Fabricators of long frames and vehicle bodies need one robot to weld, seal and handle parts along the whole workpiece. They need a covered floor track with two separately driven carriages. One carries a six-axis arm and equipment that meters two sealant components to a point beside the arm's foot. The other is left free for the customer's own machine.

Chips and spatter fall on the track, and people walk across it. It stands in a fenced cell, on concrete. A first tool is included: it probes and hooks parts by their holes, reaching at least 350 mm past the arm's flange. Customers add up to 5 kg of hoses and sensors.

The maker is a machine builder with its own welding and machine shops. Its saw takes 6 m stock, and no mill there spans a bed of this length.

| Need | Target or limit |
|---|---|
| Yearly volume | 120 |
| Travel of each carriage, the other parked | at least 5 m |
| Load and speed of each carriage | 1,000 kg, 1 m/s |
| Stop after power loss, full speed and load | within 300 mm |
| Return to a taught place on the track | within 0.2 mm |
| Floor strip, arm's swing excluded | 9 × 1.9 m |
| Carriage deck above floor | at most 650 mm |
| Installed mass | at most 4,000 kg |
| Floor out of level | ±15 mm |
| Person on the cover | 1,000 N anywhere |
| Arm load, tool included | 20 kg, centre 200 mm ahead of the flange and 80 mm off its axis |
| Arm reach to wrist centre | at least 1.5 m |
| Speed of the arm's three main axes | at least 150°/s |
| Tool flange | ISO 9409-1-40-4-M6 |
| Sealant | 6 cm³/s of each component |
| Supply | 380 V three-phase, 8 kW; air at 6 bar |

## Design

**What 1,000 kg at 1 m/s asks**

A carriage with its drive comes to about 420 kg by estimate, so 1,420 kg moves. That is 13.9 kN on the rails and ½ × 1,420 × 1² = 710 J at full speed. The arm's worst case is a level, stretched pose with the full load out in front.

**A cover that people walk on, without a slot**

A slotted cover needs a sealing band, which wears and lets chips in. Bellows can't be walked on. I use a fixed cover of 3 mm aluminium tread plate and take the carriage round it. A wall passes down outside each skirt, a sill turns in below, and a web rises inside to the guide blocks. The skirt hangs 9 mm from the web and 35 mm above the sill, so chips meet a labyrinth. Rubber wipers at the carriage ends run 7 mm clear of the cover and turn chips aside. The deck's top lies at 570 mm.

The deck is 24.6 mm steel. With 10 kN at mid-span over 871 mm, its stress is 2,178 N m / 92,800 mm³ = 23 N/mm².

**A straight bed that no mill can span**

Two S235 tubes, 200 × 150 × 8, stand on eight cross members 1,020 mm apart. Half the carriage load at mid-span sags a tube by 7,000 × 1,020³ / (48 × 210,000 × 19.4 × 10⁶) = 0.04 mm. Twice the pitch would give 0.3 mm. Filling the tubes with concrete for damping would add 0.9 t and break the mass limit.

The welded bed is not milled. Short seat bars, at most 860 mm long, are milled with shoulders for rails and rack. They are lined up on jack screws, bedded on 4 mm of epoxy and screwed down. Each beam is two butt-welded lengths, because of the saw. M20 jack screws level the feet, which can sink 18 mm from their nominal height and rise further.

**One rack for two carriages**

A 7 m ball screw of 36 mm core whirls at (22.4 / (2π × 7²)) × 5,130 × 0.009 = 3.4 Hz, about 200 rpm. With a 40 mm lead, 1 m/s needs 1,500 rpm. A fixed helical rack has no such limit and serves both carriages.

A 25-tooth pinion makes 250 mm a turn. Through 10:1 the motor runs at 2,400 of its 3,000 rpm. Its 9.6 N m gives 9.6 × 10 × 0.91 / 0.0398 = 2.2 kN, and its peak about 6.5 kN, or 4.6 m/s². A slotted gearbox plate and a set screw adjust the backlash.

With the load centred, six size 35 blocks carry 2.3 kN each against a rating of 49.5 kN. By load alone, a smaller rail would do.

Two switches on each carriage meet a flag 400 and 270 mm before the end buffer. The first orders creep speed; the second drops the brake if the carriage is faster. The 16 N m brake gives 4.0 kN, which stops the load in 0.18 m, plus about 0.07 m while it closes. Distance sensors do the same between the carriages.

**Torque along the arm**

Estimated masses are 41 kg for the lower arm, 29 kg for the elbow and 17 kg for forearm and wrist.

- Axis 1: about 150 kg m² stretched. The 2.8 kW motor and 119:1 give 860 N m rated and 2,400 N m peak, so 16 rad/s². The reducer's bearing takes 3,920 N m of tilt against about 1,100.
- Axis 2: about 920 N m of weight. The motor gives 9 × 145 × 0.8 = 1,040 N m; the reducer is rated 1,225.
- Axis 3: about 330 N m against 380; the reducer is rated 420.
- Axes 4 and 5: 20 × 9.81 × 0.296 = 58 N m against 70 and 63.
- Axis 6: 20 × 9.81 × 0.08 = 16 N m against 22.

Axis 2 has about 120 N m in hand, or 8 kg at the wrist. So base, turret and lower arm are cast iron, and the housings from the elbow out are aluminium.

Cycloidal reducers with built-in bearings drive axes 1 to 3, and strain wave units the slim wrist. Axis 1 turns ±180°, which a fixed block can't allow, so the turret's pin pushes a sliding dog 10° each way. At peak torque the pin takes 2,400 / 0.19 = 12.6 kN at 82 mm from its seat, or 324 N/mm² in its 32 mm shank. Tempered 42CrMo4 bears that.

**Metering two components**

Each unit is a servo, a 20:1 gearbox, a coupling and a 3 cm³ gear pump in line, held by aluminium bulkheads. At 150 rpm it delivers 7.5 cm³/s. At 100 bar the pump needs 3 × 10⁻⁶ × 10⁷ / 2π = 4.8 N m; the drive gives 44, so it is far larger than it need be. The units sit on a tube frame beside the arm, over the cable trays.

**Making 120 a year**

The arm's larger housings are sand cast, since that volume doesn't carry die-casting tools. They get draft, cored walls and 3 mm of stock on machined faces. Bed, carriages, riser and frame are sawn or cut steel, mostly welded. The carriage sides carry 5 mm of stock, and their block seats and top edges are milled after welding. Covers are punched, embossed and bent, and the service cover's ribs are welded on; brackets are laser cut. Motors, reducers, rails, rack, chains, pumps and valves are bought. Whether the maker's welding and machine shops have the hours for 120 isn't shown; the hours per track must be worked out.

**Cables that move 5.5 m and turn with five axes**

Two drag chains run in trays beside the track. A filled chain weighs 80 N/m, so its longest free run of 2.9 m asks 80 × 2.9² / 8 = 84 N m of stops that bear 120. In the arm, the harness runs through the hollow axes 1, 3 and 4, and winds in a free loop round axis 2. The encoder board takes 24 V and makes 5 V in the base, because the current of six encoders would make 5 V drop too far over the long cable.

**Building and reaching it again**

The bed is levelled first; then come seats, rails, rack, carriage sides and drives. Covers follow, then decks, because the decks bridge them. The decks are dowelled once the sides have found their place on the rails. Trays and chains come next, and riser, arm and equipment last. A 630 mm service cover at mid-track is taken out before a carriage is driven over the opening. The drive still lies under the deck, so changing it means lifting the deck off with all that it carries.

**Check against the brief**

- Travel: met, 5.56 m for each carriage.
- Load and speed: met; the motor's speed allows 1.25 m/s.
- Stop after power loss: 250 mm worked out, without the motor's rotor; its inertia must be added to the sum. Brake delay to be tested.
- Return within 0.2 mm: to be tested.
- Floor strip: met, about 8.2 × 1.65 m. The bed is 7.67 m long over its screw heads, but at the ends of travel the chains' loops stand about 0.3 m past the end plates.
- Deck height: met, 570 mm.
- Mass: about 3,260 kg by estimate; to be weighed.
- Floor ±15 mm: met with the bed set 5 mm above its nominal height; at nominal height an end plate, 15 mm up, would just touch the highest floor.
- Person on the cover: to be tested. Between bearers the free span is 374 mm, but the service cover spans 570. There the bare sheet would bear 142 N m / 1,217 mm³ = 117 N/mm² if the full width helped, and a flat strip would sag by 1,000 × 570³ / (48 × 70,000 × 1,850) = 30 mm. So that nobody stumbles there, three aluminium ribs of 40 × 6.35 mm are welded under the service cover, no deeper than the bearers that the drives clear. One rib alone would sag by 1,000 × 570³ / (48 × 70,000 × 33,900) = 1.6 mm, at 142 N m / 1,693 mm³ = 84 N/mm², and between ribs the sheet spans 191 mm. The bearers stand on the left beam only, so a person at the right edge puts 1,000 × 515 / 7,160 = 72 N/mm² in one post.
- Arm load: met for drive torque; the wrist bearings' tilting load is to be confirmed. Axis 5 has 5 N m left, which would hold 5 / (9.81 × 0.085) = 6 kg at the flange's face; the parts that tilt with it weigh less and sit nearer. The tool takes about 7 of the 20 kg.
- Reach: met, 150 + 700 + 803 = 1,653 mm.
- Main axes: met, 175°/s; the slowest, axis 2, could reach 4,500 rpm / 145 = 186°/s.
- Tool flange: met, with four M6 on a 40 mm circle, a 25 mm pilot and a 6 mm pin hole. Tool: met, 433 mm past the flange.
- Sealant: 7.5 cm³/s by displacement; whether 6 bar feeds a thick sealant fast enough is to be tested. A 2 litre cartridge lasts under six minutes at 6 cm³/s.
- Hoses and sensors, 5 kg: posts and a guide ring carry them, but the torque isn't shown yet. At the wrist centre they would add 5 × 9.81 × 1.5 = 74 N m to axis 2's 920 of 1,040, and 39 to axis 3's 330 of 380. That is close enough that the arm's estimated masses must first be confirmed.
- Supply: to be tested. The motors add up to 15.3 kW, so the controller must keep their peaks apart. Air: met by the units' 7 bar retainers.

Weak spots that stay open: at the near end of travel, the first chain's lower run stands 0.55 m out of its tray and relies on its stops, so the tray must grow by that length. With this tool, axis 5 can't use its full 120° either way, because the tool would meet the wrist; the angle that clears must be worked out and set as a limit in the controller. A full-speed crash on axis 1 means repairing its stop, which needs a buffer for ½ × 150 × 3.05² = 698 J. One that the drawing already answers: a full-speed hit on the end buffers would bring end plates of 15.9 mm close to yield, and nothing else would then keep the carriage on the track. So the plates are 25.4 mm thick, which cuts the stress to (15.9 / 25.4)² = 0.39 of that and costs about 60 kg. The M20 × 50 and M16 × 45 screws through them reach 22 and 20 mm into their threads.

design.py (build123d, millimetres) builds the pieces and their assembly, and ends with product, the parts list, where each made piece names the folder of its shop programs. Its other words: bodies: what moves as one, the first standing still; joins: how the copies of a body hold; joints: a tree, each at 0 in the pose drawn; stops: copies that meet at the end of a range; loops: pins that close a linkage; couples: gears, screws, belts and cables; followers: pushed along until they touch; cables: drawn only; order: each copy with the way it comes from, and how far; show: about six seconds of the product at work; stands: false if it is held, hung or bolted down; mounted: what a wall, door or bench holds; pushed: stays until it is moved on; carries: the load of its use; yearly: how many are made in a year; spec: the ratings, loads, sizes and flows of such a product; drives: what moves each axis; tools: tool points with their payload; tolerances: datums, sizes and fits that matter, by piece. Part 1 of 7:

FILE: design.py
"""Covered seventh-axis floor track with two carriages, a six-axis 20 kg arm and its process equipment."""

import functools
import math
from bisect import bisect
from collections import namedtuple
from itertools import accumulate, groupby

from build123d import *


UP, DOWN = (0, 0, 1), (0, 0, -1)
RIGHT, LEFT = (1, 0, 0), (-1, 0, 0)
FAR, NEAR = (0, 1, 0), (0, -1, 0)
ON = (Align.CENTER, Align.CENTER, Align.MIN)
UNDER = (Align.CENTER, Align.CENTER, Align.MAX)
HERE = Location()
HALF_TURN = Rot(0, 0, 180)

# Stock plate and sheet
T2, T3, T5, T6, T8, T10, T13, T16, T19, T25 = 1.9, 3.04, 4.76, 6.35, 7.94, 9.53, 12.7, 15.88, 19.05, 25.4
FACE_STOCK, WELD_STOCK = 0.4, 5  # on the ground or milled faces of plate, and on faces that are milled after welding

# Metric screws: pitch, tap drill, clearance hole, counterbore, cap head, key; M18, M25 and M32 are the fine threads of switches and glands
PITCH = {3: 0.5, 4: 0.7, 5: 0.8, 6: 1, 8: 1.25, 10: 1.5, 12: 1.75, 16: 2, 18: 1, 20: 2.5, 25: 1.5, 32: 1.5}
TAP_DRILL = {3: 2.5, 4: 3.3, 5: 4.2, 6: 5, 8: 6.8, 10: 8.5, 12: 10.2, 16: 14, 18: 17, 20: 17.5, 25: 23.5, 32: 30.5}
CLEARANCE = {3: 3.4, 4: 4.5, 5: 5.5, 6: 6.6, 8: 9, 10: 11, 12: 13.5, 16: 17.5, 20: 22}
COUNTERBORE = {3: 6.5, 4: 8, 5: 10, 6: 11, 8: 15, 10: 18, 12: 20, 16: 33, 20: 40}
CAP_HEAD = {3: 5.5, 4: 7, 5: 8.5, 6: 10, 8: 13, 10: 16, 12: 18, 16: 24, 20: 30}
HEX_KEY = {3: 2.5, 4: 3, 5: 4, 6: 5, 8: 6, 10: 8, 12: 10, 16: 14, 20: 17}
BUTTON_HEAD = {3: (5.7, 1.65, 2), 4: (7.6, 2.2, 2.5), 5: (9.5, 2.75, 3), 6: (10.5, 3.3, 4), 8: (14, 4.4, 5)}
NUT = {6: (10, 5.2), 10: (16, 8.4), 16: (24, 14.8), 20: (30, 18)}
SUNK_HEAD = 2.24  # ISO 10642 head, in diameters
RIVET_NUT_D, RIVET_NUT_HEAD, RIVET_NUT_L, RIVET_NUT_THREAD = 9, 12, 13, 6.5  # countersunk blind rivet nut M6, as set
PILOT_PLAY, MILLED_PLAY = 0.08, 0.16  # on pilots that are turned or bored, and on those that an end mill finishes
CENTRING_PLAY = 0.04  # on the two pilots that line up a motor with its reducer; both are finished in one set-up
PRESS_GRIP = 0.08  # a turned sleeve in a bored seat


# ---------------------------------------------------------------- holes, pockets and outlines

# A hole starts at "at" and runs against "out"; a counterbore rises "sink" above it.
Bore = namedtuple("Bore", "kind at out m d depth sink")
# A milled face or pocket: floor at "at", open toward "out". Metal stands "rise" over the floor outside the width "cored";
# the floor is open inside the width "free", or keeps a spigot of diameter "spigot".
Pocket = namedtuple("Pocket", "name at out w h r rise cored free spigot along")
# Bent sheet, its length along Y. Its metal lies to the left of the line (x, z); radius is the inside of each bend.
Fold = namedtuple("Fold", "line thickness radius length")


def frame(origin, x, z):
    return Location(Plane(origin, x_dir=x, z_dir=z))


def facing(origin, z):
    return Location(Plane(origin, z_dir=z))


def point(place, p):
    return tuple(round(v, 4) for v in (place * Pos(*p)).position)


def heading(place, d):
    return tuple(round(v, 6) for v in (place * Pos(*d)).position - place.position)


def grid(xs, ys, zs):
    return [(x, y, z) for x in xs for y in ys for z in zs]


def both(v, middle=0):
    return (middle - v, middle + v)


def row(count, pitch, middle=0):
    return [middle + (k - (count - 1) / 2) * pitch for k in range(count)]


def circle_of(count, diameter, z=0, start=0, place=HERE):
    turns = [math.radians(start + 360 * k / count) for k in range(count)]
    return [point(place, (diameter / 2 * math.cos(a), diameter / 2 * math.sin(a), z)) for a in turns]


def clear(m, points, out, depth, sink=0):
    return [Bore("through", p, out, m, CLEARANCE[m], depth, sink) for p in points]


def countersunk(m, points, out, depth):
    return [Bore("countersunk", p, out, m, CLEARANCE[m], depth, 0) for p in points]


def drilled(d, points, out, depth, kind="through"):
    return [Bore(kind, p, out, 0, d, depth, 0) for p in points]


def tapped(m, points, out, depth, through=False, sink=0):
    return [Bore("tapped through" if through else "tapped", p, out, m, m, depth, sink) for p in points]


def moved(holes, place):
    return [h._replace(at=point(place, h.at), out=heading(place, h.out)) for h in holes]


def beneath(holes, depth, place=HERE, into=HERE, through=False, gap=0):
    """The tapped holes that take the screws of these holes: their piece stands at place, the tapped one at into."""
    ends = [tapped(h.m, [tuple(Vector(h.at) - Vector(h.out) * (h.depth + gap))], h.out, depth, through)[0] for h in holes]
    return moved(ends, into.inverse() * place)


def behind(holes, depth, place=HERE, into=HERE, sink=0):
    """The clearance holes, in a wall of that depth, for screws that go into these tapped holes."""
    starts = [clear(h.m, [tuple(Vector(h.at) + Vector(h.out) * depth)], h.out, depth, sink)[0] for h in holes]
    return moved(starts, into.inverse() * place)


def nut_seats(holes):
    """Rivet nuts take the place of these threads, in a wall too thin to tap."""
    return [h._replace(kind="nut seat", d=RIVET_NUT_D) for h in holes]


def countersink(kind, m):
    return {"countersunk": SUNK_HEAD * m, "nut seat": RIVET_NUT_HEAD}.get(kind)


def cut_holes(holes):
    for kind, m, d, depth, sink in dict.fromkeys((h.kind, h.m, h.d, h.depth, h.sink) for h in holes):
        with Locations(*[facing(h.at, h.out) for h in holes if (h.kind, h.m, h.d, h.depth, h.sink) == (kind, m, d, depth, sink)]):
            Cylinder(d / 2, depth, align=UNDER, mode=Mode.SUBTRACT)
            if kind == "tapped":
                Cylinder(TAP_DRILL[m] / 2, depth + 2 * PITCH[m], align=UNDER, mode=Mode.SUBTRACT)
            if mouth := countersink(kind, m):
                Cone(d / 2, mouth / 2, (mouth - d) / 2, align=UNDER, mode=Mode.SUBTRACT)
            if sink:
                Cylinder(COUNTERBORE[m] / 2, sink, align=ON, mode=Mode.SUBTRACT)


def threads(holes):
    return [{"male": False, "d": h.m, "pitch": PITCH[h.m], "from": list(h.at), "to": list(Vector(h.at) - Vector(h.out) * h.depth)} for h in holes]


def seat(name, at, out, d, rise, cored=0, free=0, spigot=0):
    return Pocket(name, at, out, d, d, d / 2, rise, cored, free, spigot, None)


def pocket(name, at, out, along, w, h, r, rise, free=0):
    return Pocket(name, at, out, w, h, r, rise, 0, free, 0, along)


def cut_pockets(pockets):
    for p in pockets:
        with BuildSketch(Plane(p.at, x_dir=p.along, z_dir=p.out)) as floor:
            RectangleRounded(p.w, p.h, p.r) if p.along else Circle(p.r)
            if p.spigot:
                Circle(p.spigot / 2, mode=Mode.SUBTRACT)
        extrude(floor.sketch, amount=p.rise, dir=p.out, mode=Mode.SUBTRACT)


def outline(corners, plane=Plane.XY):
    """A face through corners (x, y) or (x, y, radius)."""
    with BuildSketch() as sketch:
        Polygon(*[c[:2] for c in corners], align=None)
        for x, y, r in (c for c in corners if len(c) == 3):
            fillet(sketch.vertices().sort_by_distance((x, y, 0))[0], r)
    face = sketch.face()
    return plane * (face if face.normal_at().Z > 0 else -face)


def oblong(w, h, r, x=0, y=0):
    return [(x + i * w / 2, y + j * h / 2, r) if r else (x + i * w / 2, y + j * h / 2) for i, j in ((-1, -1), (1, -1), (1, 1), (-1, 1))]


def symmetric(right_half):
    return [*right_half, *[(-c[0], *c[1:]) for c in reversed(right_half)]]


def inset(corners, by, radius):
    """Corners (x, y, radius) of an anticlockwise outline whose sides are moved inward: all alike, or each by its own amount."""
    points = [Vector(*c[:2]) for c in corners]
    inward = [Vector(a.Y - b.Y, b.X - a.X).normalized() for a, b in zip(points, points[1:] + points[:1])]
    sides = [(n, n.dot(p) + d) for n, p, d in zip(inward, points, by if isinstance(by, list) else [by] * len(points))]
    return [((c * n.Y - d * m.Y) / m.cross(n).Z, (d * m.X - c * n.X) / m.cross(n).Z, radius) for (m, c), (n, d) in zip(sides[-1:] + sides, sides)]


def block(x, y, z, mode=Mode.ADD):
    with Locations((sum(x) / 2, sum(y) / 2, sum(z) / 2)):
        Box(abs(x[1] - x[0]), abs(y[1] - y[0]), abs(z[1] - z[0]), mode=mode)


def round_bar(d, z0, z1, mode=Mode.ADD, place=HERE):
    with Locations(place * Pos(0, 0, min(z0, z1))):
        Cylinder(d / 2, abs(z1 - z0), align=ON, mode=mode)


def turned(profile, mode=Mode.ADD, place=HERE):
    """Revolves corners (radius, z) about Z."""
    add(place * Solid.revolve(outline(profile, Plane.XZ), 360, Axis.Z), mode=mode)


def plate(corners, thickness, holes=(), windows=()):
    with BuildPart() as part:
        extrude(outline(corners), amount=thickness)
        for window in windows:
            extrude(outline(window), amount=thickness, mode=Mode.SUBTRACT)
        cut_holes(holes)
    return part.part


def box_tube(w, h, wall, length):
    """Hollow section along Z, about its middle; the corners are twice the wall."""
    with BuildPart() as part:
        with BuildSketch():
            RectangleRounded(w, h, 2 * wall)
            RectangleRounded(w - 2 * wall, h - 2 * wall, wall, mode=Mode.SUBTRACT)
        extrude(amount=length / 2, both=True)
    return part.part


def folded(line, thickness, radius, length):
    corners = [Vector(*p) for p in line]
    ways = [(b - a).normalized() for a, b in zip(corners, corners[1:])]
    lefts = [Vector(-w.Y, w.X) for w in ways]
    one, other = [line[0]], [tuple(corners[0] + lefts[0] * thickness)[:2]]
    for k, corner in enumerate(corners[1:-1]):
        shift = (lefts[k] + lefts[k + 1]) * (thickness / (1 + lefts[k].dot(lefts[k + 1])))
        turns_left = ways[k].cross(ways[k + 1]).Z > 0
        one.append((corner.X, corner.Y, radius + thickness * turns_left))
        other.append((*tuple(corner + shift)[:2], radius + thickness * (not turns_left)))
    section = outline([*one, line[-1], tuple(corners[-1] + lefts[-1] * thickness)[:2], *other[::-1]], Plane.XZ.offset(length / 2))
    return Solid.extrude(section, (0, length, 0))


def bent(fold, holes=(), windows=()):
    with BuildPart() as part:
        add(folded(*fold))
        for window in windows:
            extrude(outline(window), amount=fold.thickness, mode=Mode.SUBTRACT)
        cut_holes(holes)
    return part.part


def drafted(corners, low, high, edge=0, plane=Plane.XY, taper=2, mode=Mode.ADD):
    """A cast body that narrows to both sides of its parting plane, with rounded edges."""
    with BuildPart(mode=Mode.PRIVATE) as part:
        for reach in filter(None, (low, high)):
            way = plane.z_dir * math.copysign(1, reach)
            face = outline(corners, plane)
            extrude(face if reach > 0 else -face, amount=abs(reach), dir=way, taper=taper)
            if edge:
                fillet(part.faces().sort_by(Axis(plane.origin, way))[-1].edges(), edge)
    add(part.part, mode=mode)


def cone(d0, d1, z0, z1, mode=Mode.ADD, place=HERE):
    turned([(0, z0), (d0 / 2, z0), (d1 / 2, z1), (0, z1)], mode, place)


def machined(skin, cores=(), pockets=(), holes=()):
    with BuildPart() as part:
        add(skin)
        for core in cores:
            add(core, mode=Mode.SUBTRACT)
        cut_pockets(pockets)
        cut_holes(holes)
    return part.part


def lathed(profile, holes=(), pockets=()):
    with BuildPart() as part:
        turned(profile)
        cut_pockets(pockets)
        cut_holes(holes)
    return part.part


def gear_outline(module, teeth, backlash=0.1, helix=0):
    """Involute teeth of 20 degrees, 2.25 modules deep, one tooth on +X."""
    slant = math.cos(math.radians(helix))
    pitch_r, angle = module * teeth / 2 / slant, math.atan(math.tan(math.radians(20)) / slant)
    base, tip, root = pitch_r * math.cos(angle), pitch_r + module, pitch_r - 1.25 * module

    def flank(r, tooth, side):
        lean = math.acos(min(base / r, 1))
        half = math.pi / 2 / teeth - backlash / 2 / pitch_r + math.tan(angle) - angle - math.tan(lean) + lean
        return Vector(r, 0).rotate(Axis.Z, math.degrees(2 * math.pi * tooth / teeth + side * half))

    low, edges = max(base, root), []
    for k in range(teeth):
        edges += [Edge.make_three_point_arc(*[flank(r, k, side) for r in (low, (low + tip) / 2, tip)]) for side in (-1, 1)]
        edges += [Edge.make_line(flank(tip, k, -1), flank(tip, k, 1)), Edge.make_line(flank(root, k, 1), flank(root, k + 1, -1))]
        if low > root:
            edges += [Edge.make_line(flank(root, k, side), flank(low, k, side)) for side in (-1, 1)]
    face = Face(Wire(edges))
    return face if face.normal_at().Z > 0 else -face


# ---------------------------------------------------------------- lofted bodies

def section(x, y0, y1, z0, z1, n, slope):
    """The outline across X at x. n: 2 an ellipse, 3 full, 6 nearly square. Both halves lean in from the middle by slope, the draft."""
    y, mid, half, edges = (y0 + y1) / 2, (z0 + z1) / 2, (y1 - y0) / 2, []
    for high in (z1 - mid, z0 - mid):
        lean = min(slope * abs(high), 0.6 * half)
        turns = [k * math.pi / 400 for k in range(401)]
        rise = [abs(math.sin(t)) ** (2 / n) if 0 < k < 400 else 0 for k, t in enumerate(turns)]
        fine = [Vector(x, y + (half - lean * r) * math.copysign(abs(math.cos(t)) ** (2 / n), math.cos(t)), mid + high * r) for t, r in zip(turns, rise)]
        run = [0, *accumulate((b - a).length for a, b in zip(fine, fine[1:]))]
        spots = [(bisect(run, s := run[-1] * k / 12) - 1, s) for k in range(1, 12)]
        points = [fine[0], *(fine[i] + (fine[i + 1] - fine[i]) * ((s - run[i]) / (run[i + 1] - run[i])) for i, s in spots), fine[-1]]
        ways = [Vector(0, -lean, way * high).normalized() * (run[-1] / 12) for way in (1, -1)]
        edges.append(Edge.make_spline(points, ways, parameters=list(range(13)), scale=False))
    return Wire(edges)


def barrel_end(end, depth):
    """Rows that close a body with a barrel about Z, which narrows at its tip for draft."""
    x, y0, y1, z0, z1, n = end
    y, mid, rows = (y0 + y1) / 2, (z0 + z1) / 2, []
    for f in (0.12, 0.2, 0.3, 0.4, 0.5, 0.6, 0.7, 0.8, 0.87, 0.93, 0.97, 0.99, 1):
        fz = 1 - (1 - f) ** 4 * 1.3
        rows.append((x + depth * (1 - math.sqrt(1 - f * f)), y + (y0 - y) * f, y + (y1 - y) * f, mid + (z0 - mid) * fz, mid + (z1 - mid) * fz, n))
    return rows


def even(rows):
    """Rows at even steps, on curves that pass through the given ones and never overshoot them."""
    steps = [math.hypot(b[0] - a[0], max(abs(v - u) for u, v in zip(a[1:5], b[1:5]))) for a, b in zip(rows, rows[1:])]
    rates = [[(v - u) / h for u, v in zip(a, b)] for a, b, h in zip(rows, rows[1:], steps)]
    slopes = [rates[0], *([2 * p * q / (p + q) if p * q > 0 else 0 for p, q in zip(a, b)] for a, b in zip(rates, rates[1:])), rates[-1]]
    out, count = [], min(max(round(sum(steps) / 15), 20), 40)
    for i in range(count):
        s, k = i * sum(steps) / (count - 1), 0
        while k < len(steps) - 1 and s > steps[k]:
            s, k = s - steps[k], k + 1
        t, h = s / steps[k], steps[k]
        out.append([(1 + 2 * t) * (1 - t) ** 2 * a + t * (1 - t) ** 2 * h * p + t * t * (3 - 2 * t) * b + t * t * (t - 1) * h * q
                    for a, b, p, q in zip(rows[k], rows[k + 1], slopes[k], slopes[k + 1])])
    return out


def lofted(rows, wall=0, barrels=None):
    """A smooth solid along X through rows (x, y0, y1, z0, z1, n); with a wall, the room inside it. barrels: the radii of two round ends."""
    rows = [(x, y0 + wall, y1 - wall, z0 + wall, z1 - wall, n) for x, y0, y1, z0, z1, n in rows]
    if barrels:
        first, last = (rows[0][0] + wall, *rows[0][1:]), (rows[-1][0] - wall, *rows[-1][1:])
        rows = barrel_end(first, barrels[0] - wall) + rows[1:-1] + barrel_end(last, wall - barrels[1])[::-1]
    rows = even(rows)
    near = [(rows[max(k - 1, 0)], rows[min(k + 1, len(rows) - 1)]) for k in range(len(rows))]
    steep = [min(math.hypot(1, max(abs(b[1] - a[1]), abs(b[2] - a[2])) / (b[0] - a[0])), 4) for a, b in near]
    return Solid.make_loft([section(*r, math.tan(math.radians(1.5)) * s) for r, s in zip(rows, steep)])


# ---------------------------------------------------------------- standard parts

def hex_socket(key, top, depth):
    with BuildSketch(Plane.XY.offset(top)) as socket:
        RegularPolygon(key / 2, 6, major_radius=False)
    extrude(socket.sketch, amount=-depth, mode=Mode.SUBTRACT)


@functools.cache
def make_screw(standard, m, length):
    """ISO 4762 cap, ISO 7380 button, ISO 10642 countersunk or ISO 4026 set screw."""
    with BuildPart() as part:
        shank = [(0, -length), (m / 2, -length)]
        if standard == "ISO4762":
            r = CAP_HEAD[m] / 2
            turned([*shank, (m / 2, 0), (r, 0), (r, 0.9 * m), (r - 0.1 * m, m), (0, m)])
            hex_socket(HEX_KEY[m], m, 0.55 * m)
        elif standard == "ISO7380":
            d, high, key = BUTTON_HEAD[m]
            turned([*shank, (m / 2, 0), (d / 2, 0), (d / 2, 0.3 * high), (0.3 * d, high), (0, high)])
            hex_socket(key, high, 0.6 * high)
        elif standard == "ISO10642":
            turned([*shank, (m / 2, (1 - SUNK_HEAD) * m / 2), (SUNK_HEAD * m / 2, 0), (0, 0)])
            hex_socket(2 * m / 3, 0, 0.35 * m)
        else:
            turned([*shank, (m / 2, 0), (0, 0)])
            hex_socket(m / 2, 0, 0.6 * m)
    return part.part


def hexagon(flats, z0, z1):
    with BuildSketch(Plane.XY.offset(z0)) as sides:
        RegularPolygon(flats / 2, 6, major_radius=False)
    extrude(sides.sketch, amount=z1 - z0)


@functools.cache
def make_nut(m):
    with BuildPart() as part:
        hexagon(NUT[m][0], 0, NUT[m][1])
        round_bar(m, 0, NUT[m][1], Mode.SUBTRACT)
    return part.part


def make_ring(outside, bore, thickness):
    with BuildPart() as part:
        round_bar(outside, 0, thickness)
        round_bar(bore, 0, thickness, Mode.SUBTRACT)
    return part.part


RIVET_NUT_HOLES = tapped(6, [(0, 0, RIVET_NUT_THREAD - RIVET_NUT_L)], UP, RIVET_NUT_THREAD, True)


def make_rivet_nut():  # the collar that it throws behind the wall is left off
    r, head, neck = RIVET_NUT_D / 2, RIVET_NUT_HEAD / 2, 3.6
    return lathed([(neck, 0), (head, 0), (r, r - head), (r, -RIVET_NUT_L), (2, -RIVET_NUT_L), (2, RIVET_NUT_THREAD - RIVET_NUT_L), (neck, RIVET_NUT_THREAD - RIVET_NUT_L)], RIVET_NUT_HOLES)


def make_grommet(hole, length, bore, tight=0.5):
    """It is pushed into its hole up to the rim, which bears on z = 0."""
    grip, rim = (hole + tight) / 2, hole / 2 + 3
    return lathed([(bore / 2, -length), (grip, -length), (grip, 0), (rim, 0), (rim, 2, 1), (bore / 2, 2, 1)])


def make_dowel(d, length):
    with BuildPart() as part:
        round_bar(d, 0, length)
    return part.part


LUG_W, LUG_T, LUG_REACH, LUG_BARREL_D, LUG_BARREL_L, LOCK_WASHER_T = 10, 1.7, 18, 5.5, 8, 0.7  # ring terminal 6 mm2, M6


def make_earth_lug():
    with BuildPart() as part:
        round_bar(LUG_W, 0, LUG_T)
        block((0, LUG_W / 2), both(LUG_W / 2), (0, LUG_T))
        block((LUG_W / 2, LUG_REACH - LUG_BARREL_L + 1), both(LUG_BARREL_D / 2 - 0.5), (0, LUG_T))
        round_bar(LUG_BARREL_D, LUG_REACH - LUG_BARREL_L, LUG_REACH, place=facing((0, 0, LUG_BARREL_D / 2 + 0.1), RIGHT))
        round_bar(6.4, 0, LUG_T, Mode.SUBTRACT)
    return part.part


def make_anchor(m, grip):  # with its washer and nut; it is cut off at the floor
    with BuildPart() as part:
        round_bar(m, -grip, 2 * m)
        round_bar(2 * m, 0, 3)
        hexagon(1.5 * m, 3, 3 + 0.9 * m)
    return part.part


def make_buffer(d, length, holes=(), stud=None):
    with BuildPart() as part:
        turned([(0, 0), (d / 2, 0), (d / 2, length, 4), (0, length)])
        if stud:
            round_bar(stud[0], -stud[1], 0)
        cut_holes(holes)
    return part.part


def stud_thread(m, length, pitch=None):
    return [{"male": True, "d": m, "pitch": pitch or PITCH[m], "from": [0, 0, 0], "to": [0, 0, -length]}]


# A servo motor: flange face on z = 0, shaft toward +z, sockets or leads toward +y. sockets: how far they stand out or are sunk; 0 for leads with a plug at their end.
# bore: the way through a hollow shaft.
Servo = namedtuple("Servo", "square length pilot circle screw flange shaft reach key end_screw sockets leads bore", defaults=[0])
TRACK_SERVO = Servo(130, 230, 110, 145, 8, 12, 22, 55, 6, 8, 14, 198)
BIG_SERVO = Servo(130, 280, 110, 145, 8, 12, 22, 55, 6, 8, 14, 248)
ELBOW_SERVO = Servo(100, 130, 95, 115, 8, 10, 42, 35, 6, 0, 0, 70, 33)
UNIT_SERVO = Servo(90, 128, 80, 100, 6, 10, 19, 35, 6, 0, 22, 98)
WRIST_SERVO = Servo(60, 104, 50, 70, 5, 6, 11, 25, 4, 4, 0, 58)
FLAT_SERVO = Servo(60, 78, 50, 70, 5, 6, 11, 25, 4, 4, -6, 32)
SERVO_PILOT_H, SERVO_SHOULDER, MOTOR_PLUG_D, MOTOR_PLUG_L = 3, 4, 8, 16


def servo_holes(s):
    return clear(s.screw, circle_of(4, s.circle, -s.flange, 45), DOWN, s.flange)


def servo_end_hole(s):
    return tapped(s.end_screw, [(0, 0, s.reach)], UP, 2.2 * s.end_screw) if s.end_screw else []


def servo_socket(s, k):
    """Where the power (0) and the feedback (1) cable leave."""
    return (s.square * 0.15 * (2 * k - 1), s.square / 2 + s.sockets, -s.leads)


@functools.cache
def make_servo(s):
    half = s.square / 2
    flat = s.circle / math.sqrt(8) - CAP_HEAD[s.screw] / 2 - 0.7
    notch = 0.2 * (half - flat)
    with BuildPart() as part:
        with BuildSketch():
            Rectangle(s.square, s.square)
            Circle(0.63 * s.square, mode=Mode.INTERSECT)
        extrude(amount=-s.flange)
        extrude(outline(symmetric([(flat, -half), (flat, -flat, 2 * notch), (half, -flat), (half, flat), (flat, flat, 2 * notch), (flat, half)])), amount=-s.length)
        chamfer(part.faces().sort_by(Axis.Z)[0].edges(), notch)
        round_bar(s.pilot, 0, SERVO_PILOT_H)
        for turn in range(4):  # flutes of the stator pack
            with Locations(Rot(0, 0, 90 * turn) * Pos(0, half, -0.42 * s.length)):
                Box(1.3 * flat, s.square / 20, 0.5 * s.length, mode=Mode.SUBTRACT)
        if s.sockets > 0:
            block(both(0.28 * s.square), (half - 1, half + s.sockets), (6 - s.length, 58 - s.length))
        for k in range(2 * (s.sockets < 0)):
            round_bar(MOTOR_PLUG_D, 0, -s.sockets, Mode.SUBTRACT, facing(servo_socket(s, k), FAR))
        round_bar(s.shaft + 6.1, -0.7 * s.length, SERVO_PILOT_H, Mode.SUBTRACT)
        if s.bore:
            round_bar(s.bore, -s.length, 0, Mode.SUBTRACT)
        cut_holes(servo_holes(s))
    return part.part


@functools.cache
def make_servo_shaft(s):
    with BuildPart() as part:
        round_bar(s.shaft + 6, 0.2 - 0.7 * s.length, SERVO_SHOULDER)
        round_bar(s.shaft, 0, s.reach)
        block((0, s.shaft / 2 + 0.4 * s.key), both(s.key / 2), (SERVO_SHOULDER + 3, s.reach - 2))
        if s.bore:
            round_bar(s.bore, -s.length, s.reach, Mode.SUBTRACT)
        cut_holes(servo_end_hole(s))
    return part.part


def keyway_top(shaft, key):
    return shaft / 2 + 0.45 * key


def keyed_bore(shaft, key, z0, z1):
    round_bar(shaft, z0, z1, Mode.SUBTRACT)
    block((0, keyway_top(shaft, key)), both(key / 2), (z0, z1), Mode.SUBTRACT)


# ---------------------------------------------------------------- bed

TRACK_MID = 3800
BEAM_L, BEAM_W, BEAM_H, BEAM_WALL, BEAM_X, BEAM_Z = 7520, 200, 150, 8, 250, 162
BEAM_TOP, BEAM_OUT, BEAM_IN = BEAM_Z + BEAM_H, BEAM_X + BEAM_W / 2, BEAM_X - BEAM_W / 2
CROSS_W, CROSS_H, CROSS_WALL = 200, 120, 6
FOOT_Z = BEAM_Z - CROSS_H
FOOT_YS = row(8, 1020, TRACK_MID)
FOOT_W, FOOT_H, FOOT_REACH, FOOT_SCREW_X, FOOT_CLAMP_Y, LEVELLING_SCREW_L = 230, 173, 84, 46, 62, 100
FLOOR_PLATE_W, FLOOR_PLATE_L, FLOOR_PLATE_T, FLOOR_PLATE_X = 150, 340, T19, 85
GROUT = 5  # bed of grout under the floor plates and tray feet
END_W, END_H, END_Z, END_R = 840, 485, 15, 25
BUFFER_X, BUFFER_Z, BUFFER_D, BUFFER_L = 380, 290, 50, 60
COVER_W, COVER_TOP, COVER_SKIRT, COVER_BEND = 790, 490, 165, 12
COVER_L, SERVICE_COVER_L, COVER_GAP = 1735, 630, 0.6  # the short cover in the middle gives access to the drives
COVER_UNDER, COVER_SCREW_X, COVER_SCREW_INSET = COVER_TOP - T3, 230, 15
COVER_YS = sorted(y for k in range(2) for y in both(SERVICE_COVER_L / 2 + (k + 0.5) * COVER_L, TRACK_MID))
TREAD_PITCH, TREAD_BARS, TREAD_STEP, TREAD_L, TREAD_W, TREAD_H = 90, 5, 12.5, 54, 4.5, 1.5
TREAD_STUB, TREAD_RIM, TREAD_SCREW_R = 10, 3, 12  # the shortest bar; plain metal at the edges and round the screws
TREAD_MARGIN = 5  # plain strip for the brake's die beside each bend
# No mill here spans the bed: short milled seats are bedded in resin, lined up by laser on jack screws, and screwed down when it has set
SEAT_T, SEAT_SHOULDER, SEAT_BED, SEAT_GAP = 16, 4, 4, 20
RAIL_X, RAIL_L, RAIL_PITCH, RAIL_W, RAIL_H, RAIL_WAIST, RAIL_SINK = 290, 7440, 80, 34, 29, 25, 12  # size 35 profile rail
RAIL_Z = BEAM_TOP + SEAT_BED + SEAT_T
BLOCK_W, BLOCK_H, BLOCK_L, BLOCK_YS = 100, 48, 112.4, row(3, 360)
RACK_L, RACK_SIDE, RACK_Z, RACK_SINK, RACK_SCREW_Z, RACK_SCREW_PITCH = 7000, 29, 219, 9, 12, 125  # module 3 helical rack
RACK_MODULE, RACK_PITCH = 3, 10
RACK_HELIX = math.degrees(math.acos(math.pi * RACK_MODULE / RACK_PITCH))
RACK_X, RACK_SEAT_Z = BEAM_IN - SEAT_BED - SEAT_T - RACK_SIDE / 2, 210
SUPPORT_YS = sorted(y for k in range(8) for y in both(SERVICE_COVER_L / 2 + k * COVER_L / 4, TRACK_MID))  # fixed to the left beam only, clear of the drives
SUPPORT_W, SUPPORT_D, SUPPORT_WALL, SUPPORT_Z, BEARER_L = 60, 40, 3, 185, 750
SUPPORT_POST_L = COVER_UNDER - SUPPORT_D - SUPPORT_Z
COVER_RIB_L = SERVICE_COVER_L - SUPPORT_W - 10  # the service cover's ribs hang between two bearers, as deep as these
SENSOR_X, SENSOR_Y, SENSOR_PITCH = -165, -190, 130  # two switches under each carriage, one behind the other
FLAG_W, FLAG_L, FLAG_H, FLAG_X = 40, 450, 25, -170
# The leading switch meets its flag 400 before the buffer, the trailing one 270 before it, and both stay over it to the end of the buffer's stroke.
# From 1 m/s with 1000 kg aboard the drive stops in 120, and the brake alone in 250
FLAG_YS = both(3155, TRACK_MID + SENSOR_Y)
EARTH_Y, EARTH_Z = 3650, 215  # earth screw of the bed
SWITCH_X, SWITCH_Y, SWITCH_Z = 386, 88, 215
SWITCH_BRACKET_FOLD = Fold([(54, 0), (0, 0), (0, -30)], T3, 3.2, 40)
COVER_FOLD, SERVICE_COVER_FOLD = (Fold(symmetric([(COVER_W / 2, -COVER_SKIRT), (COVER_W / 2, 0)]), T3, COVER_BEND, length - COVER_GAP) for length in (COVER_L, SERVICE_COVER_L))

# A seat bar, its length along Y: it takes so many screws of its rail or rack at x = screw_x, and its shoulder stands below x = shoulder.
SeatBar = namedtuple("SeatBar", "width screws pitch screw_x shoulder hold_xs hold_ys jack_x")
RAIL_SEAT = SeatBar(80, 11, RAIL_PITCH, 0, -RAIL_W / 2, both(29), row(3, 4 * RAIL_PITCH), 29)
MIDDLE_RAIL_SEAT = RAIL_SEAT._replace(screws=5, hold_ys=row(2, 3 * RAIL_PITCH))
RACK_SEAT = SeatBar(60, 7, RACK_SCREW_PITCH, RACK_Z + RACK_SCREW_Z - RACK_SEAT_Z, RACK_Z - RACK_SEAT_Z, [-10], row(4, 2 * RACK_SCREW_PITCH), 20)


def seat_length(s):
    return s.screws * s.pitch - SEAT_GAP


def seat_face(s):
    wide = s.width / 2 - s.shoulder + 12
    return pocket("seat face and shoulder", (s.shoulder + wide / 2, 0, SEAT_T), UP, RIGHT, wide, seat_length(s) + 24, 10, SEAT_SHOULDER)


def hold_holes(s):
    return clear(8, grid(s.hold_xs, s.hold_ys, [7]), UP, 7, SEAT_T + SEAT_SHOULDER - 7)


def seat_holes(s):
    jacks = [h for x, top in ((-s.jack_x, SEAT_T + SEAT_SHOULDER), (s.jack_x, SEAT_T)) for h in tapped(8, grid([x], both(seat_length(s) / 2 - 20), [top]), UP, top, True)]
    return hold_holes(s) + jacks + tapped(8, grid([s.screw_x], row(s.screws, s.pitch), [SEAT_T]), UP, SEAT_T, True)


SIDES = [Pos(0, TRACK_MID, 0), Pos(0, TRACK_MID, 0) * HALF_TURN]
# Each beam is two lengths, butt welded: the saw takes 6 m
HALF_BEAM_L = BEAM_L / 2
BEAMS = [frame((x, y, BEAM_Z + BEAM_H / 2), LEFT, FAR) for x in (BEAM_X, -BEAM_X) for y in row(2, HALF_BEAM_L, TRACK_MID)]
CROSS_MEMBERS = [frame((0, y, FOOT_Z + CROSS_H / 2), FAR, RIGHT) for y in FOOT_YS]
END_FLANGES = [side * frame((0, -BEAM_L / 2, 0), RIGHT, NEAR) for side in SIDES]
END_PLATES = [flange * Pos(0, 0, T25) for flange in END_FLANGES]
FEET = [Pos(0, y, 0) * turn * Pos(BEAM_OUT + T13, 0, FOOT_Z) for y in FOOT_YS for turn in (HERE, HALF_TURN)]
FOOT_BACK = frame((-T13, 0, 0), FAR, RIGHT)
FOOT_GUSSETS = [frame((0, y, T25), RIGHT, NEAR) for y in (FOOT_W / 2, T13 - FOOT_W / 2)]
FLOOR_PLATE = Pos(FLOOR_PLATE_X, 0, GROUT - FOOT_Z)
RAILS = [side * Pos(RAIL_X, 0, RAIL_Z) for side in SIDES]
RAIL_BEDS = [side * Pos(RAIL_X, 0, BEAM_TOP) for side in SIDES]
RAIL_SEAT_YS = [y for k in range(4) for y in both((MIDDLE_RAIL_SEAT.screws / 2 + (k + 0.5) * RAIL_SEAT.screws) * RAIL_PITCH)]
RAIL_SEATS = [bed * Pos(0, y, SEAT_BED) for bed in RAIL_BEDS for y in RAIL_SEAT_YS]
MIDDLE_RAIL_SEATS = [bed * Pos(0, 0, SEAT_BED) for bed in RAIL_BEDS]
RACK_BED = frame((BEAM_IN, TRACK_MID, RACK_SEAT_Z), UP, LEFT)
RACK_SEATS = [RACK_BED * Pos(0, y, SEAT_BED) for y in row(8, RACK_SEAT.screws * RACK_SCREW_PITCH)]
RACK = Pos(RACK_X, TRACK_MID, RACK_Z)
SUPPORT_FEET = [frame((-BEAM_IN, y, SUPPORT_Z), FAR, RIGHT) for y in SUPPORT_YS]
SUPPORT_POSTS = [Pos(T10 + SUPPORT_D / 2 - BEAM_IN, y, SUPPORT_Z + SUPPORT_POST_L / 2) for y in SUPPORT_YS]
BEARERS = [frame((0, y, COVER_UNDER - SUPPORT_D / 2), FAR, RIGHT) for y in SUPPORT_YS]
COVERS, SERVICE_COVER = [Pos(0, y, COVER_TOP) for y in COVER_YS], Pos(0, TRACK_MID, COVER_TOP)
COVER_RIBS = [frame((x - T6 / 2, TRACK_MID, COVER_UNDER - SUPPORT_D / 2), FAR, RIGHT) for x in row(3, COVER_W / 4)]
FLAGS = [Pos(FLAG_X, y, BEAM_TOP) for y in FLAG_YS]
SWITCH_BRACKETS = [Pos(BEAM_OUT, y, SWITCH_Z) for y in (SWITCH_Y, 2 * TRACK_MID - SWITCH_Y)]
BED_EARTH = frame((BEAM_OUT, EARTH_Y, EARTH_Z), DOWN, RIGHT)

END_SCREW_HOLES = clear(20, grid(both(205), (120, 345), [T25]), UP, T25)
END_BUFFER_HOLES = clear(16, grid(both(BUFFER_X), [BUFFER_Z], [T25]), UP, T25)
END_PLATE_HOLES = END_SCREW_HOLES + END_BUFFER_HOLES + drilled(6.6, grid(both(383), (376, 427), [T25]), UP, T25)
BUFFER_HOLES = tapped(16, [(0, 0, 0)], DOWN, 24)
COVER_HOLES = clear(6, grid(both(COVER_SCREW_X), (*both(COVER_L / 2 - COVER_SCREW_INSET), COVER_SCREW_INSET), [0]), UP, T3)
SERVICE_COVER_HOLES = clear(6, grid(both(COVER_SCREW_X), both(SERVICE_COVER_L / 2 - COVER_SCREW_INSET), [0]), UP, T3)
END_FLANGE_HOLES = (beneath(END_SCREW_HOLES, T25, Pos(0, 0, T25), through=True)
                    + beneath([h for h in COVER_HOLES if h.at[1] < 0], 15, COVERS[0], END_FLANGES[0]))
BEARER_HOLES = nut_seats(tapped(6, grid(both(COVER_SCREW_INSET), [SUPPORT_D / 2], both(COVER_SCREW_X)), FAR, SUPPORT_WALL))
JACK_HOLES = tapped(20, [(FOOT_SCREW_X, 0, T25)], UP, T25, True)
CLAMP_HOLES = clear(16, grid([FOOT_SCREW_X], both(FOOT_CLAMP_Y), [T25]), UP, T25)
FOOT_SOLE_HOLES = JACK_HOLES + CLAMP_HOLES
FLOOR_ANCHOR_HOLES = clear(16, grid([48], both(138), [FLOOR_PLATE_T]), UP, FLOOR_PLATE_T)
FLOOR_PLATE_HOLES = FLOOR_ANCHOR_HOLES + beneath(CLAMP_HOLES, FLOOR_PLATE_T, HERE, FLOOR_PLATE, True, FOOT_Z - GROUT - FLOOR_PLATE_T)
RAIL_HOLES = clear(8, grid([0], row(RAIL_L // RAIL_PITCH, RAIL_PITCH), [RAIL_H - RAIL_SINK]), UP, RAIL_H - RAIL_SINK, RAIL_SINK)
RACK_HOLES = clear(8, grid([RACK_SINK - RACK_SIDE / 2], row(RACK_L // RACK_SCREW_PITCH, RACK_SCREW_PITCH), [RACK_SCREW_Z]), LEFT, RACK_SIDE - RACK_SINK, RACK_SINK)
RAIL_HOLD_HOLES = [h for s, places in ((RAIL_SEAT, RAIL_SEATS), (MIDDLE_RAIL_SEAT, MIDDLE_RAIL_SEATS)) for place in places for h in moved(hold_holes(s), place)]
RACK_HOLD_HOLES = [h for place in RACK_SEATS for h in moved(hold_holes(RACK_SEAT), place)]
SUPPORT_FOOT_HOLES = clear(8, grid(both(48), (20, 90), [T10]), UP, T10)
FLAG_HOLES = clear(6, grid([-6], row(3, 190), [FLAG_H - 7]), UP, FLAG_H - 7, 7)
EARTH_HOLES = clear(6, [(0, 0, LUG_T)], UP, LUG_T)
SWITCH_FIXING_HOLES = clear(5, grid([T3], both(10), [-20]), RIGHT, T3)
SWITCH_BRACKET_HOLES = SWITCH_FIXING_HOLES + tapped(18, [(SWITCH_X - BEAM_OUT, 0, 0)], UP, T3, True)
BEAM_TAPS = [h for holes, places in ((SUPPORT_FOOT_HOLES, SUPPORT_FEET), (FLAG_HOLES, FLAGS), (SWITCH_FIXING_HOLES, SWITCH_BRACKETS), (EARTH_HOLES, [BED_EARTH]))
             for place in places for h in beneath(holes, BEAM_WALL, place, through=True)] + beneath(RAIL_HOLD_HOLES + RACK_HOLD_HOLES, BEAM_WALL, through=True, gap=SEAT_BED)
BEAM_HOLES = [[h for h in moved(BEAM_TAPS, place.inverse()) if abs(h.at[0]) < BEAM_W and abs(h.at[2]) < HALF_BEAM_L / 2] for place in BEAMS]


def beam(holes):
    return machined(box_tube(BEAM_W, BEAM_H, BEAM_WALL, HALF_BEAM_L), holes=holes)


def make_right_near_beam():
    return beam(BEAM_HOLES[0])


def make_right_far_beam():
    return beam(BEAM_HOLES[1])


def make_left_near_beam():
    return beam(BEAM_HOLES[2])


def make_left_far_beam():
    return beam(BEAM_HOLES[3])


def make_cross_member():
    return box_tube(CROSS_W, CROSS_H, CROSS_WALL, 2 * BEAM_OUT)


def make_end_flange():  # caps both beams and carries the cover's end
    corners = symmetric([(BEAM_OUT - 80, 85, 15), (BEAM_OUT, BEAM_Z - 10, 15), (BEAM_OUT, COVER_UNDER, 8)])
    return plate(corners, T25, END_FLANGE_HOLES, [oblong(260, 280, 40, 0, 285)])


def make_end_plate():
    return plate(oblong(END_W, END_H, END_R, 0, END_Z + END_H / 2), T25, END_PLATE_HOLES)


def make_foot_back():
    return plate(oblong(FOOT_W, FOOT_H, 0, 0, FOOT_H / 2), T13)


def make_foot_sole():
    return plate(oblong(FOOT_REACH, FOOT_W, 0, FOOT_REACH / 2), T25, FOOT_SOLE_HOLES)


def make_foot_gusset():
    return plate([(0, 0), (FOOT_REACH, 0), (FOOT_REACH, 20), (8, FOOT_H - T25), (0, FOOT_H - T25)], T13)


def make_floor_plate():
    return plate(oblong(FLOOR_PLATE_W, FLOOR_PLATE_L, 8), FLOOR_PLATE_T, FLOOR_PLATE_HOLES)


def seat_bar(s):
    with BuildPart() as part:
        block(both(s.width / 2), both(seat_length(s) / 2), (0, SEAT_T + SEAT_SHOULDER))
        cut_pockets([seat_face(s)])
        cut_holes(seat_holes(s))
    return part.part


def make_rail_seat():
    return seat_bar(RAIL_SEAT)


def make_middle_rail_seat():
    return seat_bar(MIDDLE_RAIL_SEAT)


def make_rack_seat():
    return seat_bar(RACK_SEAT)


def make_resin_bed(width, length, holes, place):
    spots = [(*h.at[:2], SEAT_BED) for h in moved(holes, place.inverse()) if abs(h.at[0]) < width]
    return plate(oblong(width, length - SEAT_GAP, 0), SEAT_BED, clear(8, spots, UP, SEAT_BED))


def make_support_foot():
    return plate(oblong(120, 110, 6, 0, 55), T10, SUPPORT_FOOT_HOLES)


def make_support_post():
    return box_tube(SUPPORT_D, SUPPORT_W, SUPPORT_WALL, SUPPORT_POST_L)


def make_cover_bearer():
    return machined(box_tube(SUPPORT_W, SUPPORT_D, SUPPORT_WALL, BEARER_L), holes=BEARER_HOLES)


def make_flag():
    return plate(oblong(FLAG_W, FLAG_L, 0), FLAG_H, FLAG_HOLES)


def make_switch_bracket():
    return bent(SWITCH_BRACKET_FOLD, SWITCH_BRACKET_HOLES)


def make_proximity_switch():
    """M18 barrel with its lock nut, which bears on z = 0; it senses toward +z."""
    with BuildPart() as part:
        round_bar(18, -28, 32)
        hexagon(24, 0, 4)
        round_bar(9, -38, -28)
    return part.part


def make_proximity_cap():
    with BuildPart() as part:
        turned([(0, 32), (9, 32), (9, 44, 1), (0, 44)])
    return part.part


def tread_bars(fold, holes):
    """Place and length of each raised bar on the top and the skirts: cells of five, turned by 45 degrees to either side in turn.
    A bar that runs into a bend, an edge or a screw ends there."""
    plain, corner = COVER_BEND + T3 + TREAD_MARGIN, (TREAD_W / 2 + 2 * TREAD_H) / math.sqrt(2)
    skirt = COVER_SKIRT - plain - TREAD_RIM
    zones = [(HERE, COVER_W / 2 - plain, holes)]
    zones += [(turn * frame((COVER_W / 2, 0, -plain - skirt / 2), DOWN, RIGHT), skirt / 2, []) for turn in (HERE, HALF_TURN)]
    bars, rows = [], 2 * math.ceil(fold.length / TREAD_PITCH / 2)
    for zone, half, screws in zones:
        columns = math.ceil(2 * half / TREAD_PITCH)
        for i in range(-columns, columns + 1):
            angle = 45 if i % 2 else -45
            c, s = math.cos(math.radians(angle)), math.sin(math.radians(angle))
            for j in range(i % 2 - rows, rows + 1, 2):
                for step in row(TREAD_BARS, TREAD_STEP):
                    line = [(i * TREAD_PITCH / 2 + along * c - step * s, j * TREAD_PITCH / 2 + along * s + step * c) for along in row(TREAD_L + 1, 1)]
                    free = lambda p: abs(p[0]) + corner <= half and abs(p[1]) + corner <= fold.length / 2 - TREAD_RIM and all(math.dist(p, h.at[:2]) > TREAD_SCREW_R for h in screws)
                    for run in (list(points) for is_free, points in groupby(line, free) if is_free):
                        if len(run) > TREAD_STUB:
                            bars.append((zone * Pos((Vector(run[0]) + Vector(run[-1])) / 2) * Rot(0, 0, angle), len(run) - 1))
    return bars


@functools.cache
def tread_bar(length):
    """The faces of one bar: its root first."""
    with BuildPart() as bar:
        with BuildSketch():
            Rectangle(length + 2 * TREAD_H, TREAD_W + 2 * TREAD_H)
        extrude(amount=TREAD_H, taper=45)
    return bar.faces().sort_by(Axis.Z)


def tread_plate(fold, holes):  # the five-bar pattern is embossed here and rolled on bought tread plate
    bars = [(place * Pos(0, 0, z), tread_bar(length)) for place, length in tread_bars(fold, holes) for z in (0, -T3)]
    faces = [place * face for place, bar in bars for face in bar[1:]]
    for face in bent(fold, holes).faces():  # each bar stands on the outer face and is sunk into the inner one
        level = Plane(face) if face.geom_type == GeomType.PLANE and face.area > fold.length * COVER_SKIRT / 2 else None
        roots = [place * bar[0].outer_wire() for place, bar in bars if level and level.contains(place.position, 0.001)]
        faces.insert(0, Face(face.outer_wire(), face.inner_wires() + roots) if roots else face)
    return Solid(Shell(faces))


def make_tread_cover():
    return tread_plate(COVER_FOLD, COVER_HOLES)


def make_service_cover():
    return tread_plate(SERVICE_COVER_FOLD, SERVICE_COVER_HOLES)


def make_cover_rib():
    return plate(oblong(COVER_RIB_L, SUPPORT_D, 0), T6)


def rail_section(length, play):
    w, n, h = RAIL_W / 2 + play, RAIL_WAIST / 2 + play, RAIL_H
    half = [(w, -play), (w, 0.45 * h), (n, 0.58 * h), (n, 0.68 * h), (w, 0.8 * h), (w, 0.95 * h + play), (w - 0.05 * h, h + play)]
    return Solid.extrude(outline(symmetric(half), Plane.XZ.offset(length / 2)), (0, length, 0))


def make_rail():
    with BuildPart() as part:
        add(rail_section(RAIL_L, 0))
        cut_holes([h._replace(sink=0) for h in RAIL_HOLES] + drilled(14, [(0, h.at[1], RAIL_H) for h in RAIL_HOLES], UP, RAIL_SINK))
    return part.part


BLOCK_HOLES = tapped(10, grid(both(41), both(31), [BLOCK_H]), UP, 18, True)  # size 35 flanged block: M10 on 82 x 62


def make_guide_block():
    with BuildPart() as part:
        block(both(34), both(40), (7.5, BLOCK_H))
        block(both(BLOCK_W / 2), both(40), (BLOCK_H - 18, BLOCK_H))
        block(both(33), both(BLOCK_L / 2), (7.5, BLOCK_H - 2))
        add(rail_section(120, 0.15), mode=Mode.SUBTRACT)
        cut_holes(BLOCK_HOLES)
    return part.part


def make_rack():  # its seven butted lengths are drawn as one
    skew, flank = math.tan(math.radians(RACK_HELIX)), math.tan(math.radians(20)) / math.cos(math.radians(RACK_HELIX))
    mouth, floor, root = RACK_PITCH / 4 + RACK_MODULE * flank, RACK_PITCH / 4 - 1.25 * RACK_MODULE * flank, RACK_SIDE - 2.25 * RACK_MODULE
    teeth = [(y + u, z) for y in row(RACK_L // RACK_PITCH + 3, RACK_PITCH) for u, z in ((-mouth, RACK_SIDE), (-floor, root), (floor, root), (mouth, RACK_SIDE))]
    side = Face(Wire.make_polygon([(-RACK_SIDE / 2, y - RACK_SIDE / 2 * skew, z) for y, z in [(teeth[0][0], 0), *teeth, (teeth[-1][0], 0)]]))
    with BuildPart() as part:
        add(Solid.extrude(side, (RACK_SIDE, RACK_SIDE * skew, 0)))
        block(both(RACK_SIDE), both(RACK_L / 2), both(2 * RACK_SIDE), Mode.INTERSECT)
        cut_holes(RACK_HOLES)
    return part.part


# ---------------------------------------------------------------- carriages

CARRIAGE_YS = (3175, 5120)
CARRIAGE_L, BAR_T = 920, 25
CARRIER_Z, CARRIER_W = RAIL_Z + BLOCK_H, 180
CARRIER_TOP, SHOULDER_EDGE_X = CARRIER_Z + BAR_T, RAIL_X + BLOCK_W / 2  # the blocks' band and its shoulder are milled after welding, with the wall's top edge
WEB_X, WEB_H, SILL_W, WALL_H = 358, 85, 65, 280  # the sides turn in under the skirts
SILL_Z, WALL_X = CARRIER_Z - WELD_STOCK - WEB_H - BAR_T, WEB_X + SILL_W
WALL_OUT, DECK_Z = WALL_X + BAR_T, SILL_Z + WALL_H
DECK_T = T25 - 2 * FACE_STOCK
DECK_TOP = DECK_Z + DECK_T
WIPER_T, WIPER_GAP, SHIELD_Z, SHIELD_FOOT_Z = 3, 7, 530, 330  # the wiper turns chips aside and runs clear of the tread bars and screw heads
CARRIAGE_BUFFER_L = 50

# The cables are gripped in the wall and on top of the carrier plate, and keep 11 or more from all that stands still
CABLE_PORT_Y, CABLE_PORT_Z, CABLE_PORT_PITCH, CABLE_RISE_X, CABLE_BEND, CABLE_CLAMP_X, CABLE_CLAMP_H, WALL_GLAND_L = 190, 307, 45, 348, 42, 290, 9, 28
CABLE_PORT_YS = row(3, CABLE_PORT_PITCH, CABLE_PORT_Y)
CONDUIT_D, CONDUIT_WALL, PIPE_HOLE_Y, PIPE_HOLE_Z = 20, 2, 260, 520  # two tubes lead across under the deck
TARGET_Y, TARGET_W, TARGET_H, RANGER_Y, RANGER_Z = 420, 80, 37, 22, 20.5  # each carriage measures its distance to the other's bracket
RANGER_BRACKET_FOLD = Fold([(0, TARGET_H), (0, 0), (38, 0)], T3, 3.2, TARGET_W)
DRIVE_Y, GEARBOX_X, GEARBOX_PLATE_T, SHELF_W, SHELF_L, SHELF_T = -190, 76, 20, 169, 200, 40
PINION_TEETH, FELT_TEETH, PINION_W, FELT_Y = 25, 18, 31, 105
PINION_R, FELT_R = (teeth * RACK_PITCH / 2 / math.pi for teeth in (PINION_TEETH, FELT_TEETH))
PINION_Z = RACK_Z + RACK_SIDE - RACK_MODULE + PINION_R
PINION_FROM = RACK_X - PINION_W / 2 - GEARBOX_X
GEARBOX_SQUARE, GEARBOX_PILOT, GEARBOX_SHAFT, GEARBOX_KEY, GEARBOX_DEPTH, GEARBOX_INPUT = 115, 110, 32, 10, 101, 140
PLATE_TOP, PLATE_SLOT, ADJUSTER_T = 102, 6, 15
TRACK_RATIO = 10

CARRIAGES = [Pos(0, y, 0) for y in CARRIAGE_YS]
CARRIAGE_SIDES = [carriage * turn for carriage in CARRIAGES for turn in (HERE, HALF_TURN)]
WALL = frame((WALL_X, 0, SILL_Z), FAR, RIGHT)
SILL = frame((WEB_X + SILL_W / 2, 0, SILL_Z), FAR, UP)
WEB = frame((WEB_X, 0, SILL_Z + BAR_T), FAR, RIGHT)
CARRIER = frame((WEB_X + BAR_T - CARRIER_W / 2, 0, CARRIER_Z), FAR, UP)
DECK = Pos(0, 0, DECK_Z)
BLOCKS = [Pos(RAIL_X, y, RAIL_Z) for y in BLOCK_YS]
WIPER = frame((0, -CARRIAGE_L / 2, 0), RIGHT, NEAR)
SHIELD = WIPER * Pos(0, 0, WIPER_T)
SHELF = Pos(GEARBOX_X + GEARBOX_PLATE_T, DRIVE_Y, CARRIER_Z - SHELF_T)
GEARBOX = frame((GEARBOX_X, DRIVE_Y, PINION_Z), FAR, RIGHT)
TRACK_MOTOR = GEARBOX * frame((GEARBOX_INPUT, 0, -GEARBOX_DEPTH), UP, LEFT)
FELT = GEARBOX * Pos(FELT_Y, FELT_R - PINION_R, 0)
ADJUSTER = Pos(GEARBOX_X, DRIVE_Y, PINION_Z + PLATE_TOP)
SENSOR_PLATE = HALF_TURN * Pos(0, -SENSOR_Y, CARRIER_Z - T6)
CARRIAGE_EARTH = frame((WALL_OUT, -60, 390), NEAR, RIGHT)
DISTRIBUTOR = Pos(326, 100, CARRIER_Z)
CABLE_CLAMP = Pos(CABLE_CLAMP_X, CABLE_PORT_Y, CARRIER_TOP)
CONDUITS = [frame((0, y, PIPE_HOLE_Z), FAR, RIGHT) for y in both(PIPE_HOLE_Y)]
RANGER_BRACKETS = [frame((-RAIL_X, way[1] * TARGET_Y, CARRIER_TOP), way, UP) for way in (FAR, NEAR)]
PUMP_BRACKET = frame((-WALL_OUT, -80, 430), NEAR, LEFT)
PUMP = PUMP_BRACKET * frame((35, 170, T8), RIGHT, FAR)

# The sides find their place on the rails within the play of the deck's screws, and are then reamed and dowelled to it
DECK_SCREW_HOLES = clear(10, grid(both(WALL_X + BAR_T / 2), row(6, 160), [DECK_T - 11]), UP, DECK_T - 11, 11)
DECK_DOWEL_HOLES = drilled(10, grid(both(WALL_X + BAR_T / 2), both(320), [DECK_T]), UP, DECK_T + 2, "reamed")
SHIELD_HOLES = clear(6, [*grid(both(WALL_X + BAR_T / 2), (350, 520), [T5]), *grid(both(150), [DECK_Z + DECK_T / 2], [T5])], UP, T5)
WIPER_HOLES = [h._replace(at=(*h.at[:2], WIPER_T), depth=WIPER_T) for h in SHIELD_HOLES]
CARRIAGE_BUFFER_HOLES = tapped(10, grid([WALL_X + BAR_T / 2], [-CARRIAGE_L / 2], [BUFFER_Z]), NEAR, 30)
CARRIER_BLOCK_HOLES = [h for place in BLOCKS for h in behind(BLOCK_HOLES, BAR_T, place, CARRIER)]
SHELF_TOP_HOLES = tapped(12, grid((120, 154), both(65), [SHELF_T]), UP, 26)
CARRIER_SHELF_HOLES = behind(SHELF_TOP_HOLES, BAR_T, SHELF, CARRIER)
DISTRIBUTOR_HOLES = tapped(5, grid([0], both(16), [0]), UP, 12)
CARRIER_OIL_HOLES = behind(DISTRIBUTOR_HOLES, BAR_T, DISTRIBUTOR, CARRIER)
SENSOR_FIXING_HOLES = clear(6, grid([219], both(50), [0]), DOWN, T6)
SENSOR_HOLES = tapped(18, grid([-SENSOR_X], both(SENSOR_PITCH / 2), [0]), DOWN, T6, True)
SENSOR_PLATE_HOLES = SENSOR_FIXING_HOLES + SENSOR_HOLES
CABLE_CLAMP_HOLES = clear(6, grid([0], both(67), [12]), UP, 12, 7)
RANGER_FIXING_HOLES = clear(6, grid([25], (-28, 0), [T3]), UP, T3)
RANGER_HOLES = tapped(18, [(T3, RANGER_Y, RANGER_Z)], RIGHT, T3, True)
RANGER_BRACKET_HOLES = RANGER_FIXING_HOLES + RANGER_HOLES
